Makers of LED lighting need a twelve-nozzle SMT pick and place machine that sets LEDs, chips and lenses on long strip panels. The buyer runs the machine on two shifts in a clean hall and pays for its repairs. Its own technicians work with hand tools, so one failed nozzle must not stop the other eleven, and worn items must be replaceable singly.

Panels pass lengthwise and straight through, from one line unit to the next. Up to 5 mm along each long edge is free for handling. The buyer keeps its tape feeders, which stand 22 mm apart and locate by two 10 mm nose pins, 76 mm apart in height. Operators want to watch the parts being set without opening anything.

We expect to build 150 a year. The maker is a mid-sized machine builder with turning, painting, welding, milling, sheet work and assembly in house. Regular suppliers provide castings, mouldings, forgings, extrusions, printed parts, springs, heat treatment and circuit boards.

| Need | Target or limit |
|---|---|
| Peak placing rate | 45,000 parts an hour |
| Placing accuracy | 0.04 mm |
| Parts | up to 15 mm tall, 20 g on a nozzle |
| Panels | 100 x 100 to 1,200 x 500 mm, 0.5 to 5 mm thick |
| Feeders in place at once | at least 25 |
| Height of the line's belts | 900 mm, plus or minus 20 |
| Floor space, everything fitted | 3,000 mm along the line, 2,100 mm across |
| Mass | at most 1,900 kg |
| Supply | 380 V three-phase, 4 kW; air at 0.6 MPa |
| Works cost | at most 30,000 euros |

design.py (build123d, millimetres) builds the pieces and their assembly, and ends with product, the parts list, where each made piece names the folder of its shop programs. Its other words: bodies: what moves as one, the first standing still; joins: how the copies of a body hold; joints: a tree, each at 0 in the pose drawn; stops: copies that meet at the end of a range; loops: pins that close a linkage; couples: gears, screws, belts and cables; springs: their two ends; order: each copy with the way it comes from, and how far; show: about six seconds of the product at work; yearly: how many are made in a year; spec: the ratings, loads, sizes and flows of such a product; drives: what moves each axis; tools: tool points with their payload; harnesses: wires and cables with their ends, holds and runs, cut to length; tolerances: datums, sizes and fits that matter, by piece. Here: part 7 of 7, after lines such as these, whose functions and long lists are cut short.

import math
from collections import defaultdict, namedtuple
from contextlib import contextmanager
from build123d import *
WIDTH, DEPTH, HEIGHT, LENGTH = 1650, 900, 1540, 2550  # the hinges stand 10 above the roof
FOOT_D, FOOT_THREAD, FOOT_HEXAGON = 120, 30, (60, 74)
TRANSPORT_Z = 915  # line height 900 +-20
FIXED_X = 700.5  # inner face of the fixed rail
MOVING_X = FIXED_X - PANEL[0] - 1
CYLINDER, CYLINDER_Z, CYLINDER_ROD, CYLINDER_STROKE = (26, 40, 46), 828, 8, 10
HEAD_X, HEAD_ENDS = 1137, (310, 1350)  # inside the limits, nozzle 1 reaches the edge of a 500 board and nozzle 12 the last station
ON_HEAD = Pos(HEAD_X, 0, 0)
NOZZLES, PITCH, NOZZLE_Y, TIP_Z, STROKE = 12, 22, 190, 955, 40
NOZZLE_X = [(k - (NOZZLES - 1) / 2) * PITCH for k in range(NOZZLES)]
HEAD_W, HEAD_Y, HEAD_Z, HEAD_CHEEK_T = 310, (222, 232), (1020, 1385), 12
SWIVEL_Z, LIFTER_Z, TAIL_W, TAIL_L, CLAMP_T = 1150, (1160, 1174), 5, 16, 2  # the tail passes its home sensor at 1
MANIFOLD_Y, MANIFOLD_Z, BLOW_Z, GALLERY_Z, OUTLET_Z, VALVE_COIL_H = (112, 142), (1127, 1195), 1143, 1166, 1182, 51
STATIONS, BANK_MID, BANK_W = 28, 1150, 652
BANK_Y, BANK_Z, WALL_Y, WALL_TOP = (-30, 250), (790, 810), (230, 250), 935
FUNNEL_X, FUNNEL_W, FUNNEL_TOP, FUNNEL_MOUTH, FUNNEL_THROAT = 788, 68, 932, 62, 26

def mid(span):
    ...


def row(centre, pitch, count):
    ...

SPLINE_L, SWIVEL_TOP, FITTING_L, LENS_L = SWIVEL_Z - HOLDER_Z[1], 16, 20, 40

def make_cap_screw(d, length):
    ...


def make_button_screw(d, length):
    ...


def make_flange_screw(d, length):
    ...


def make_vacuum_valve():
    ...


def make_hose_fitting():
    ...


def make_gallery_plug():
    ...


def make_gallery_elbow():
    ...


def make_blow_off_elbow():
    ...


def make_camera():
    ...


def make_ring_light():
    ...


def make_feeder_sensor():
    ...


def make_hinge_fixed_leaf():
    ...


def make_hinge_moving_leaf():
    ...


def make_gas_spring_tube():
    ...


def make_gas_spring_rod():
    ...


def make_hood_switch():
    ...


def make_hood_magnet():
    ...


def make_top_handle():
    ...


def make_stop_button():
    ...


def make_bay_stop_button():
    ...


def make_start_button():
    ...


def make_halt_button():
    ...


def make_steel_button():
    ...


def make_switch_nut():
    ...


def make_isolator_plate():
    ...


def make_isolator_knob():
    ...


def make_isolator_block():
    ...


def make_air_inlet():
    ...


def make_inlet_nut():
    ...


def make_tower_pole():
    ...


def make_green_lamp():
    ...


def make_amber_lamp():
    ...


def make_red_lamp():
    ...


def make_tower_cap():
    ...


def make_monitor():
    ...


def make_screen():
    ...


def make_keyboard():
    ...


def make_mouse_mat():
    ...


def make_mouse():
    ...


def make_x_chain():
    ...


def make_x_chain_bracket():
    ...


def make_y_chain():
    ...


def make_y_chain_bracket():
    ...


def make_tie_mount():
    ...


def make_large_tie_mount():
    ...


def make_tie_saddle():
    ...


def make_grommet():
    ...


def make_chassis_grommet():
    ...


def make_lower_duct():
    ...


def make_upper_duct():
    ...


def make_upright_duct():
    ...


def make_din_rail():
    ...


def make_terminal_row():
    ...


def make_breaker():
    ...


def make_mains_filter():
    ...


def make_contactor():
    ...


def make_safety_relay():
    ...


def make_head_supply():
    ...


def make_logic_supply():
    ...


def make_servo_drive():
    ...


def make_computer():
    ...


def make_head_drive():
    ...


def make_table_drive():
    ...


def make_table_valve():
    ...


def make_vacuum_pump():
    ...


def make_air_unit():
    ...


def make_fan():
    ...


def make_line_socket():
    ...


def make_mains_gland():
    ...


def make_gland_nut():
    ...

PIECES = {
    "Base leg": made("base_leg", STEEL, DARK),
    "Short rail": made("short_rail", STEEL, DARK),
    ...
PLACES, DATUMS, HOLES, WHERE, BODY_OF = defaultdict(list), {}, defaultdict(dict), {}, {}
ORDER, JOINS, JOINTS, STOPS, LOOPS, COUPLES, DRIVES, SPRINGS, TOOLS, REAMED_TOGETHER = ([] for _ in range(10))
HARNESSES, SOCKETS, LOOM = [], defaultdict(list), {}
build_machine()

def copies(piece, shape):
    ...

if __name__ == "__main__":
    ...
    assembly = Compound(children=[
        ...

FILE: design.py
        *copies("Vacuum valve", make_vacuum_valve()),  # Vacuum valve
        *copies("Hose fitting", make_hose_fitting()),  # Hose fitting
        *copies("Gallery plug", make_gallery_plug()),  # Gallery plug
        *copies("Gallery elbow", make_gallery_elbow()),  # Gallery elbow
        *copies("Blow-off elbow", make_blow_off_elbow()),  # Blow-off elbow
        *copies("Camera", make_camera()),  # Camera
        *copies("Ring light", make_ring_light()),  # Ring light
        *copies("Feeder sensor", make_feeder_sensor()),  # Feeder sensor
        *copies("Hinge fixed leaf", make_hinge_fixed_leaf()),  # Hinge fixed leaf
        *copies("Hinge moving leaf", make_hinge_moving_leaf()),  # Hinge moving leaf
        *copies("Gas spring tube", make_gas_spring_tube()),  # Gas spring tube
        *copies("Gas spring rod", make_gas_spring_rod()),  # Gas spring rod
        *copies("Hood switch", make_hood_switch()),  # Hood switch
        *copies("Hood magnet", make_hood_magnet()),  # Hood magnet
        *copies("Top handle", make_top_handle()),  # Top handle
        *copies("Stop button", make_stop_button()),  # Stop button
        *copies("Bay stop button", make_bay_stop_button()),  # Bay stop button
        *copies("Start button", make_start_button()),  # Start button
        *copies("Halt button", make_halt_button()),  # Halt button
        *copies("Steel button", make_steel_button()),  # Steel button
        *copies("Switch nut", make_switch_nut()),  # Switch nut
        *copies("Isolator plate", make_isolator_plate()),  # Isolator plate
        *copies("Isolator knob", make_isolator_knob()),  # Isolator knob
        *copies("Isolator block", make_isolator_block()),  # Isolator block
        *copies("Air inlet", make_air_inlet()),  # Air inlet
        *copies("Inlet nut", make_inlet_nut()),  # Inlet nut
        *copies("Tower pole", make_tower_pole()),  # Tower pole
        *copies("Green lamp", make_green_lamp()),  # Green lamp
        *copies("Amber lamp", make_amber_lamp()),  # Amber lamp
        *copies("Red lamp", make_red_lamp()),  # Red lamp
        *copies("Tower cap", make_tower_cap()),  # Tower cap
        *copies("Monitor", make_monitor()),  # Monitor
        *copies("Screen", make_screen()),  # Screen
        *copies("Keyboard", make_keyboard()),  # Keyboard
        *copies("Mouse mat", make_mouse_mat()),  # Mouse mat
        *copies("Mouse", make_mouse()),  # Mouse
        *copies("X chain", make_x_chain()),  # X chain
        *copies("X chain bracket", make_x_chain_bracket()),  # X chain bracket
        *copies("Y chain", make_y_chain()),  # Y chain
        *copies("Y chain bracket", make_y_chain_bracket()),  # Y chain bracket
        *copies("Tie mount", make_tie_mount()),  # Tie mount
        *copies("Large tie mount", make_large_tie_mount()),  # Large tie mount
        *copies("Tie saddle", make_tie_saddle()),  # Tie saddle
        *copies("Grommet", make_grommet()),  # Grommet
        *copies("Chassis grommet", make_chassis_grommet()),  # Chassis grommet
        *copies("Lower duct", make_lower_duct()),  # Lower duct
        *copies("Upper duct", make_upper_duct()),  # Upper duct
        *copies("Upright duct", make_upright_duct()),  # Upright duct
        *copies("DIN rail", make_din_rail()),  # DIN rail
        *copies("Terminal row", make_terminal_row()),  # Terminal row
        *copies("Breaker", make_breaker()),  # Breaker
        *copies("Mains filter", make_mains_filter()),  # Mains filter
        *copies("Contactor", make_contactor()),  # Contactor
        *copies("Safety relay", make_safety_relay()),  # Safety relay
        *copies("Head supply", make_head_supply()),  # Head supply
        *copies("Logic supply", make_logic_supply()),  # Logic supply
        *copies("Servo drive", make_servo_drive()),  # Servo drive
        *copies("Computer", make_computer()),  # Computer
        *copies("Head drive", make_head_drive()),  # Head drive
        *copies("Table drive", make_table_drive()),  # Table drive
        *copies("Table valve", make_table_valve()),  # Table valve
        *copies("Vacuum pump", make_vacuum_pump()),  # Vacuum pump
        *copies("Air unit", make_air_unit()),  # Air unit
        *copies("Fan", make_fan()),  # Fan
        *copies("Line socket", make_line_socket()),  # Line socket
        *copies("Mains gland", make_mains_gland()),  # Mains gland
        *copies("Gland nut", make_gland_nut()),  # Gland nut
        *copies("Button screw M3x6", make_button_screw(3, 6)),  # Button screw M3x6
        *copies("Button screw M3x8", make_button_screw(3, 8)),  # Button screw M3x8
        *copies("Button screw M3x12", make_button_screw(3, 12)),  # Button screw M3x12
        *copies("Button screw M4x6", make_button_screw(4, 6)),  # Button screw M4x6
        *copies("Button screw M4x8", make_button_screw(4, 8)),  # Button screw M4x8
        *copies("Button screw M4x10", make_button_screw(4, 10)),  # Button screw M4x10
        *copies("Button screw M5x8", make_button_screw(5, 8)),  # Button screw M5x8
        *copies("Button screw M5x10", make_button_screw(5, 10)),  # Button screw M5x10
        *copies("Button screw M6x10", make_button_screw(6, 10)),  # Button screw M6x10
        *copies("Button screw M6x16", make_button_screw(6, 16)),  # Button screw M6x16
        *copies("Cap screw M2.5x8", make_cap_screw(2.5, 8)),  # Cap screw M2.5x8
        *copies("Cap screw M2.5x16", make_cap_screw(2.5, 16)),  # Cap screw M2.5x16
        *copies("Cap screw M3x6", make_cap_screw(3, 6)),  # Cap screw M3x6
        *copies("Cap screw M3x10", make_cap_screw(3, 10)),  # Cap screw M3x10
        *copies("Cap screw M3x12", make_cap_screw(3, 12)),  # Cap screw M3x12
        *copies("Cap screw M3x16", make_cap_screw(3, 16)),  # Cap screw M3x16
        *copies("Cap screw M3x20", make_cap_screw(3, 20)),  # Cap screw M3x20
        *copies("Cap screw M3x25", make_cap_screw(3, 25)),  # Cap screw M3x25
        *copies("Cap screw M4x8", make_cap_screw(4, 8)),  # Cap screw M4x8
        *copies("Cap screw M4x10", make_cap_screw(4, 10)),  # Cap screw M4x10
        *copies("Cap screw M4x12", make_cap_screw(4, 12)),  # Cap screw M4x12
        *copies("Cap screw M4x14", make_cap_screw(4, 14)),  # Cap screw M4x14
        *copies("Cap screw M4x16", make_cap_screw(4, 16)),  # Cap screw M4x16
        *copies("Cap screw M4x20", make_cap_screw(4, 20)),  # Cap screw M4x20
        *copies("Cap screw M4x25", make_cap_screw(4, 25)),  # Cap screw M4x25
        *copies("Cap screw M5x10", make_cap_screw(5, 10)),  # Cap screw M5x10
        *copies("Cap screw M5x12", make_cap_screw(5, 12)),  # Cap screw M5x12
        *copies("Cap screw M5x14", make_cap_screw(5, 14)),  # Cap screw M5x14
        *copies("Cap screw M5x16", make_cap_screw(5, 16)),  # Cap screw M5x16
        *copies("Cap screw M5x20", make_cap_screw(5, 20)),  # Cap screw M5x20
        *copies("Cap screw M5x25", make_cap_screw(5, 25)),  # Cap screw M5x25
        *copies("Cap screw M5x35", make_cap_screw(5, 35)),  # Cap screw M5x35
        *copies("Cap screw M5x40", make_cap_screw(5, 40)),  # Cap screw M5x40
        *copies("Cap screw M6x10", make_cap_screw(6, 10)),  # Cap screw M6x10
        *copies("Cap screw M6x12", make_cap_screw(6, 12)),  # Cap screw M6x12
        *copies("Cap screw M6x16", make_cap_screw(6, 16)),  # Cap screw M6x16
        *copies("Cap screw M6x20", make_cap_screw(6, 20)),  # Cap screw M6x20
        *copies("Cap screw M6x25", make_cap_screw(6, 25)),  # Cap screw M6x25
        *copies("Cap screw M6x30", make_cap_screw(6, 30)),  # Cap screw M6x30
        *copies("Cap screw M6x45", make_cap_screw(6, 45)),  # Cap screw M6x45
        *copies("Cap screw M6x65", make_cap_screw(6, 65)),  # Cap screw M6x65
        *copies("Cap screw M8x25", make_cap_screw(8, 25)),  # Cap screw M8x25
        *copies("Cap screw M8x30", make_cap_screw(8, 30)),  # Cap screw M8x30
        *copies("Cap screw M8x35", make_cap_screw(8, 35)),  # Cap screw M8x35
        *copies("Cap screw M8x45", make_cap_screw(8, 45)),  # Cap screw M8x45
        *copies("Cap screw M8x60", make_cap_screw(8, 60)),  # Cap screw M8x60
        *copies("Cap screw M12x40", make_cap_screw(12, 40)),  # Cap screw M12x40
        *copies("Cap screw M12x80", make_cap_screw(12, 80)),  # Cap screw M12x80
        *copies("Flange screw M3x8", make_flange_screw(3, 8)),  # Flange screw M3x8
        *copies("Flange screw M3x18", make_flange_screw(3, 18)),  # Flange screw M3x18
        *copies("Flange screw M4x16", make_flange_screw(4, 16)),  # Flange screw M4x16
    ])


def tapped_holes(piece):
    return [{"male": False, "d": h.d, "pitch": h.pitch, "from": h.mouth, "to": h.mouth - h.way * h.depth} for h in HOLES[piece].values() if h.pitch]


def listed(piece):
    entry = PIECES[piece]
    threads = entry.get("threads", []) + [hole for hole in tapped_holes(piece) if "bought" in entry or hole["d"] == FOOT_THREAD]
    return {**entry, "threads": threads} if threads else entry


def nozzles(depth, which=range(1, NOZZLES + 1)):
    return {f"z {n}": depth for n in which}


def air(inlet, outlet, bore, bar=-0.8):
    return {"of": "air", "bar": bar, "in": (ON_HEAD * Pos(inlet)).position, "out": (ON_HEAD * Pos(outlet)).position, "bore": bore}


def placing(n, strip, y):
    """Nozzle n turns its part true and sets it on one strip of the panel."""
    over = {"x": STRIP_X[strip] - NOZZLE_X[n - 1] - HEAD_X, "y": y, f"turn {1 if n <= NOZZLES // 2 else 7}": 90 + (-1) ** n * 2}
    return [{"move": over, "seconds": 0.35}, {"move": nozzles(PLACE, [n]), "seconds": 0.08}, {"move": nozzles(0, [n]), "seconds": 0.08}]


OVER_BANK, PAST_CAMERA = BANK_MID - HEAD_X, FUNNEL_X - NOZZLE_X[-1] - PITCH - HEAD_X
STRIP_X = row((FIXED_X + MOVING_X) / 2, PITCH, 8)
PICK, PLACE = TIP_Z - WALL_TOP, TIP_Z - TRANSPORT_Z - 3

product = {
    "name": "12-nozzle SMT pick and place machine",
    "yearly": 150,
    "pieces": {piece: listed(piece) for piece in PLACES},
    "bodies": {body: [name for name in BODY_OF if BODY_OF[name] == body] for body in dict.fromkeys(BODY_OF.values())},
    "joins": JOINS,
    "tolerances": {"together": REAMED_TOGETHER},  # dowelled pieces are marked as a pair and stay one
    "joints": JOINTS,
    "stops": STOPS,
    "loops": LOOPS,
    "couples": COUPLES,
    "springs": SPRINGS,
    "drives": DRIVES,
    "tools": TOOLS,
    "harnesses": HARNESSES,
    "order": ORDER,
    "show": [
        {"move": {"stopper": CYLINDER_STROKE, "transport": 360}, "seconds": 0.4},
        {"move": {"left clamp": 3, "right clamp": 3, "y": 420, "x": OVER_BANK}, "seconds": 0.8},
        {"move": nozzles(PICK), "seconds": 0.2},
        {"move": nozzles(0), "seconds": 0.2},
        {"move": {"x": PAST_CAMERA, "turn 1": 90, "turn 7": 90}, "seconds": 0.7},
        *[move for n in range(1, NOZZLES + 1) for move in placing(n, (n - 1) % len(STRIP_X), 420 + 70 * n)],
        {"move": {"x": 0, "y": 0, "turn 1": 0, "turn 7": 0}, "seconds": 2},
        {"move": {"left clamp": 0, "right clamp": 0, "stopper": 0}, "seconds": 0.3},
    ],
    "spec": {"size": [None, LENGTH, None], "grams": 1700000, "volts": 380, "watts": 4000, "flows": [
        air((NOZZLE_X[0], NOZZLE_Y, TIP_Z + 3), (NOZZLE_X[0], NOZZLE_Y, LIFTER_Z[1] + SWIVEL_TOP - 5), 1),
        air((NOZZLE_X[0], MANIFOLD_Y[0] + 2, GALLERY_Z), (HEAD_W / 2 + 10, mid(MANIFOLD_Y), GALLERY_Z), 2),
        air((-HEAD_W / 2 - 10, mid(MANIFOLD_Y), BLOW_Z), (NOZZLE_X[-1], MANIFOLD_Y[0] + 2, BLOW_Z), 2, 0.3)]},
}
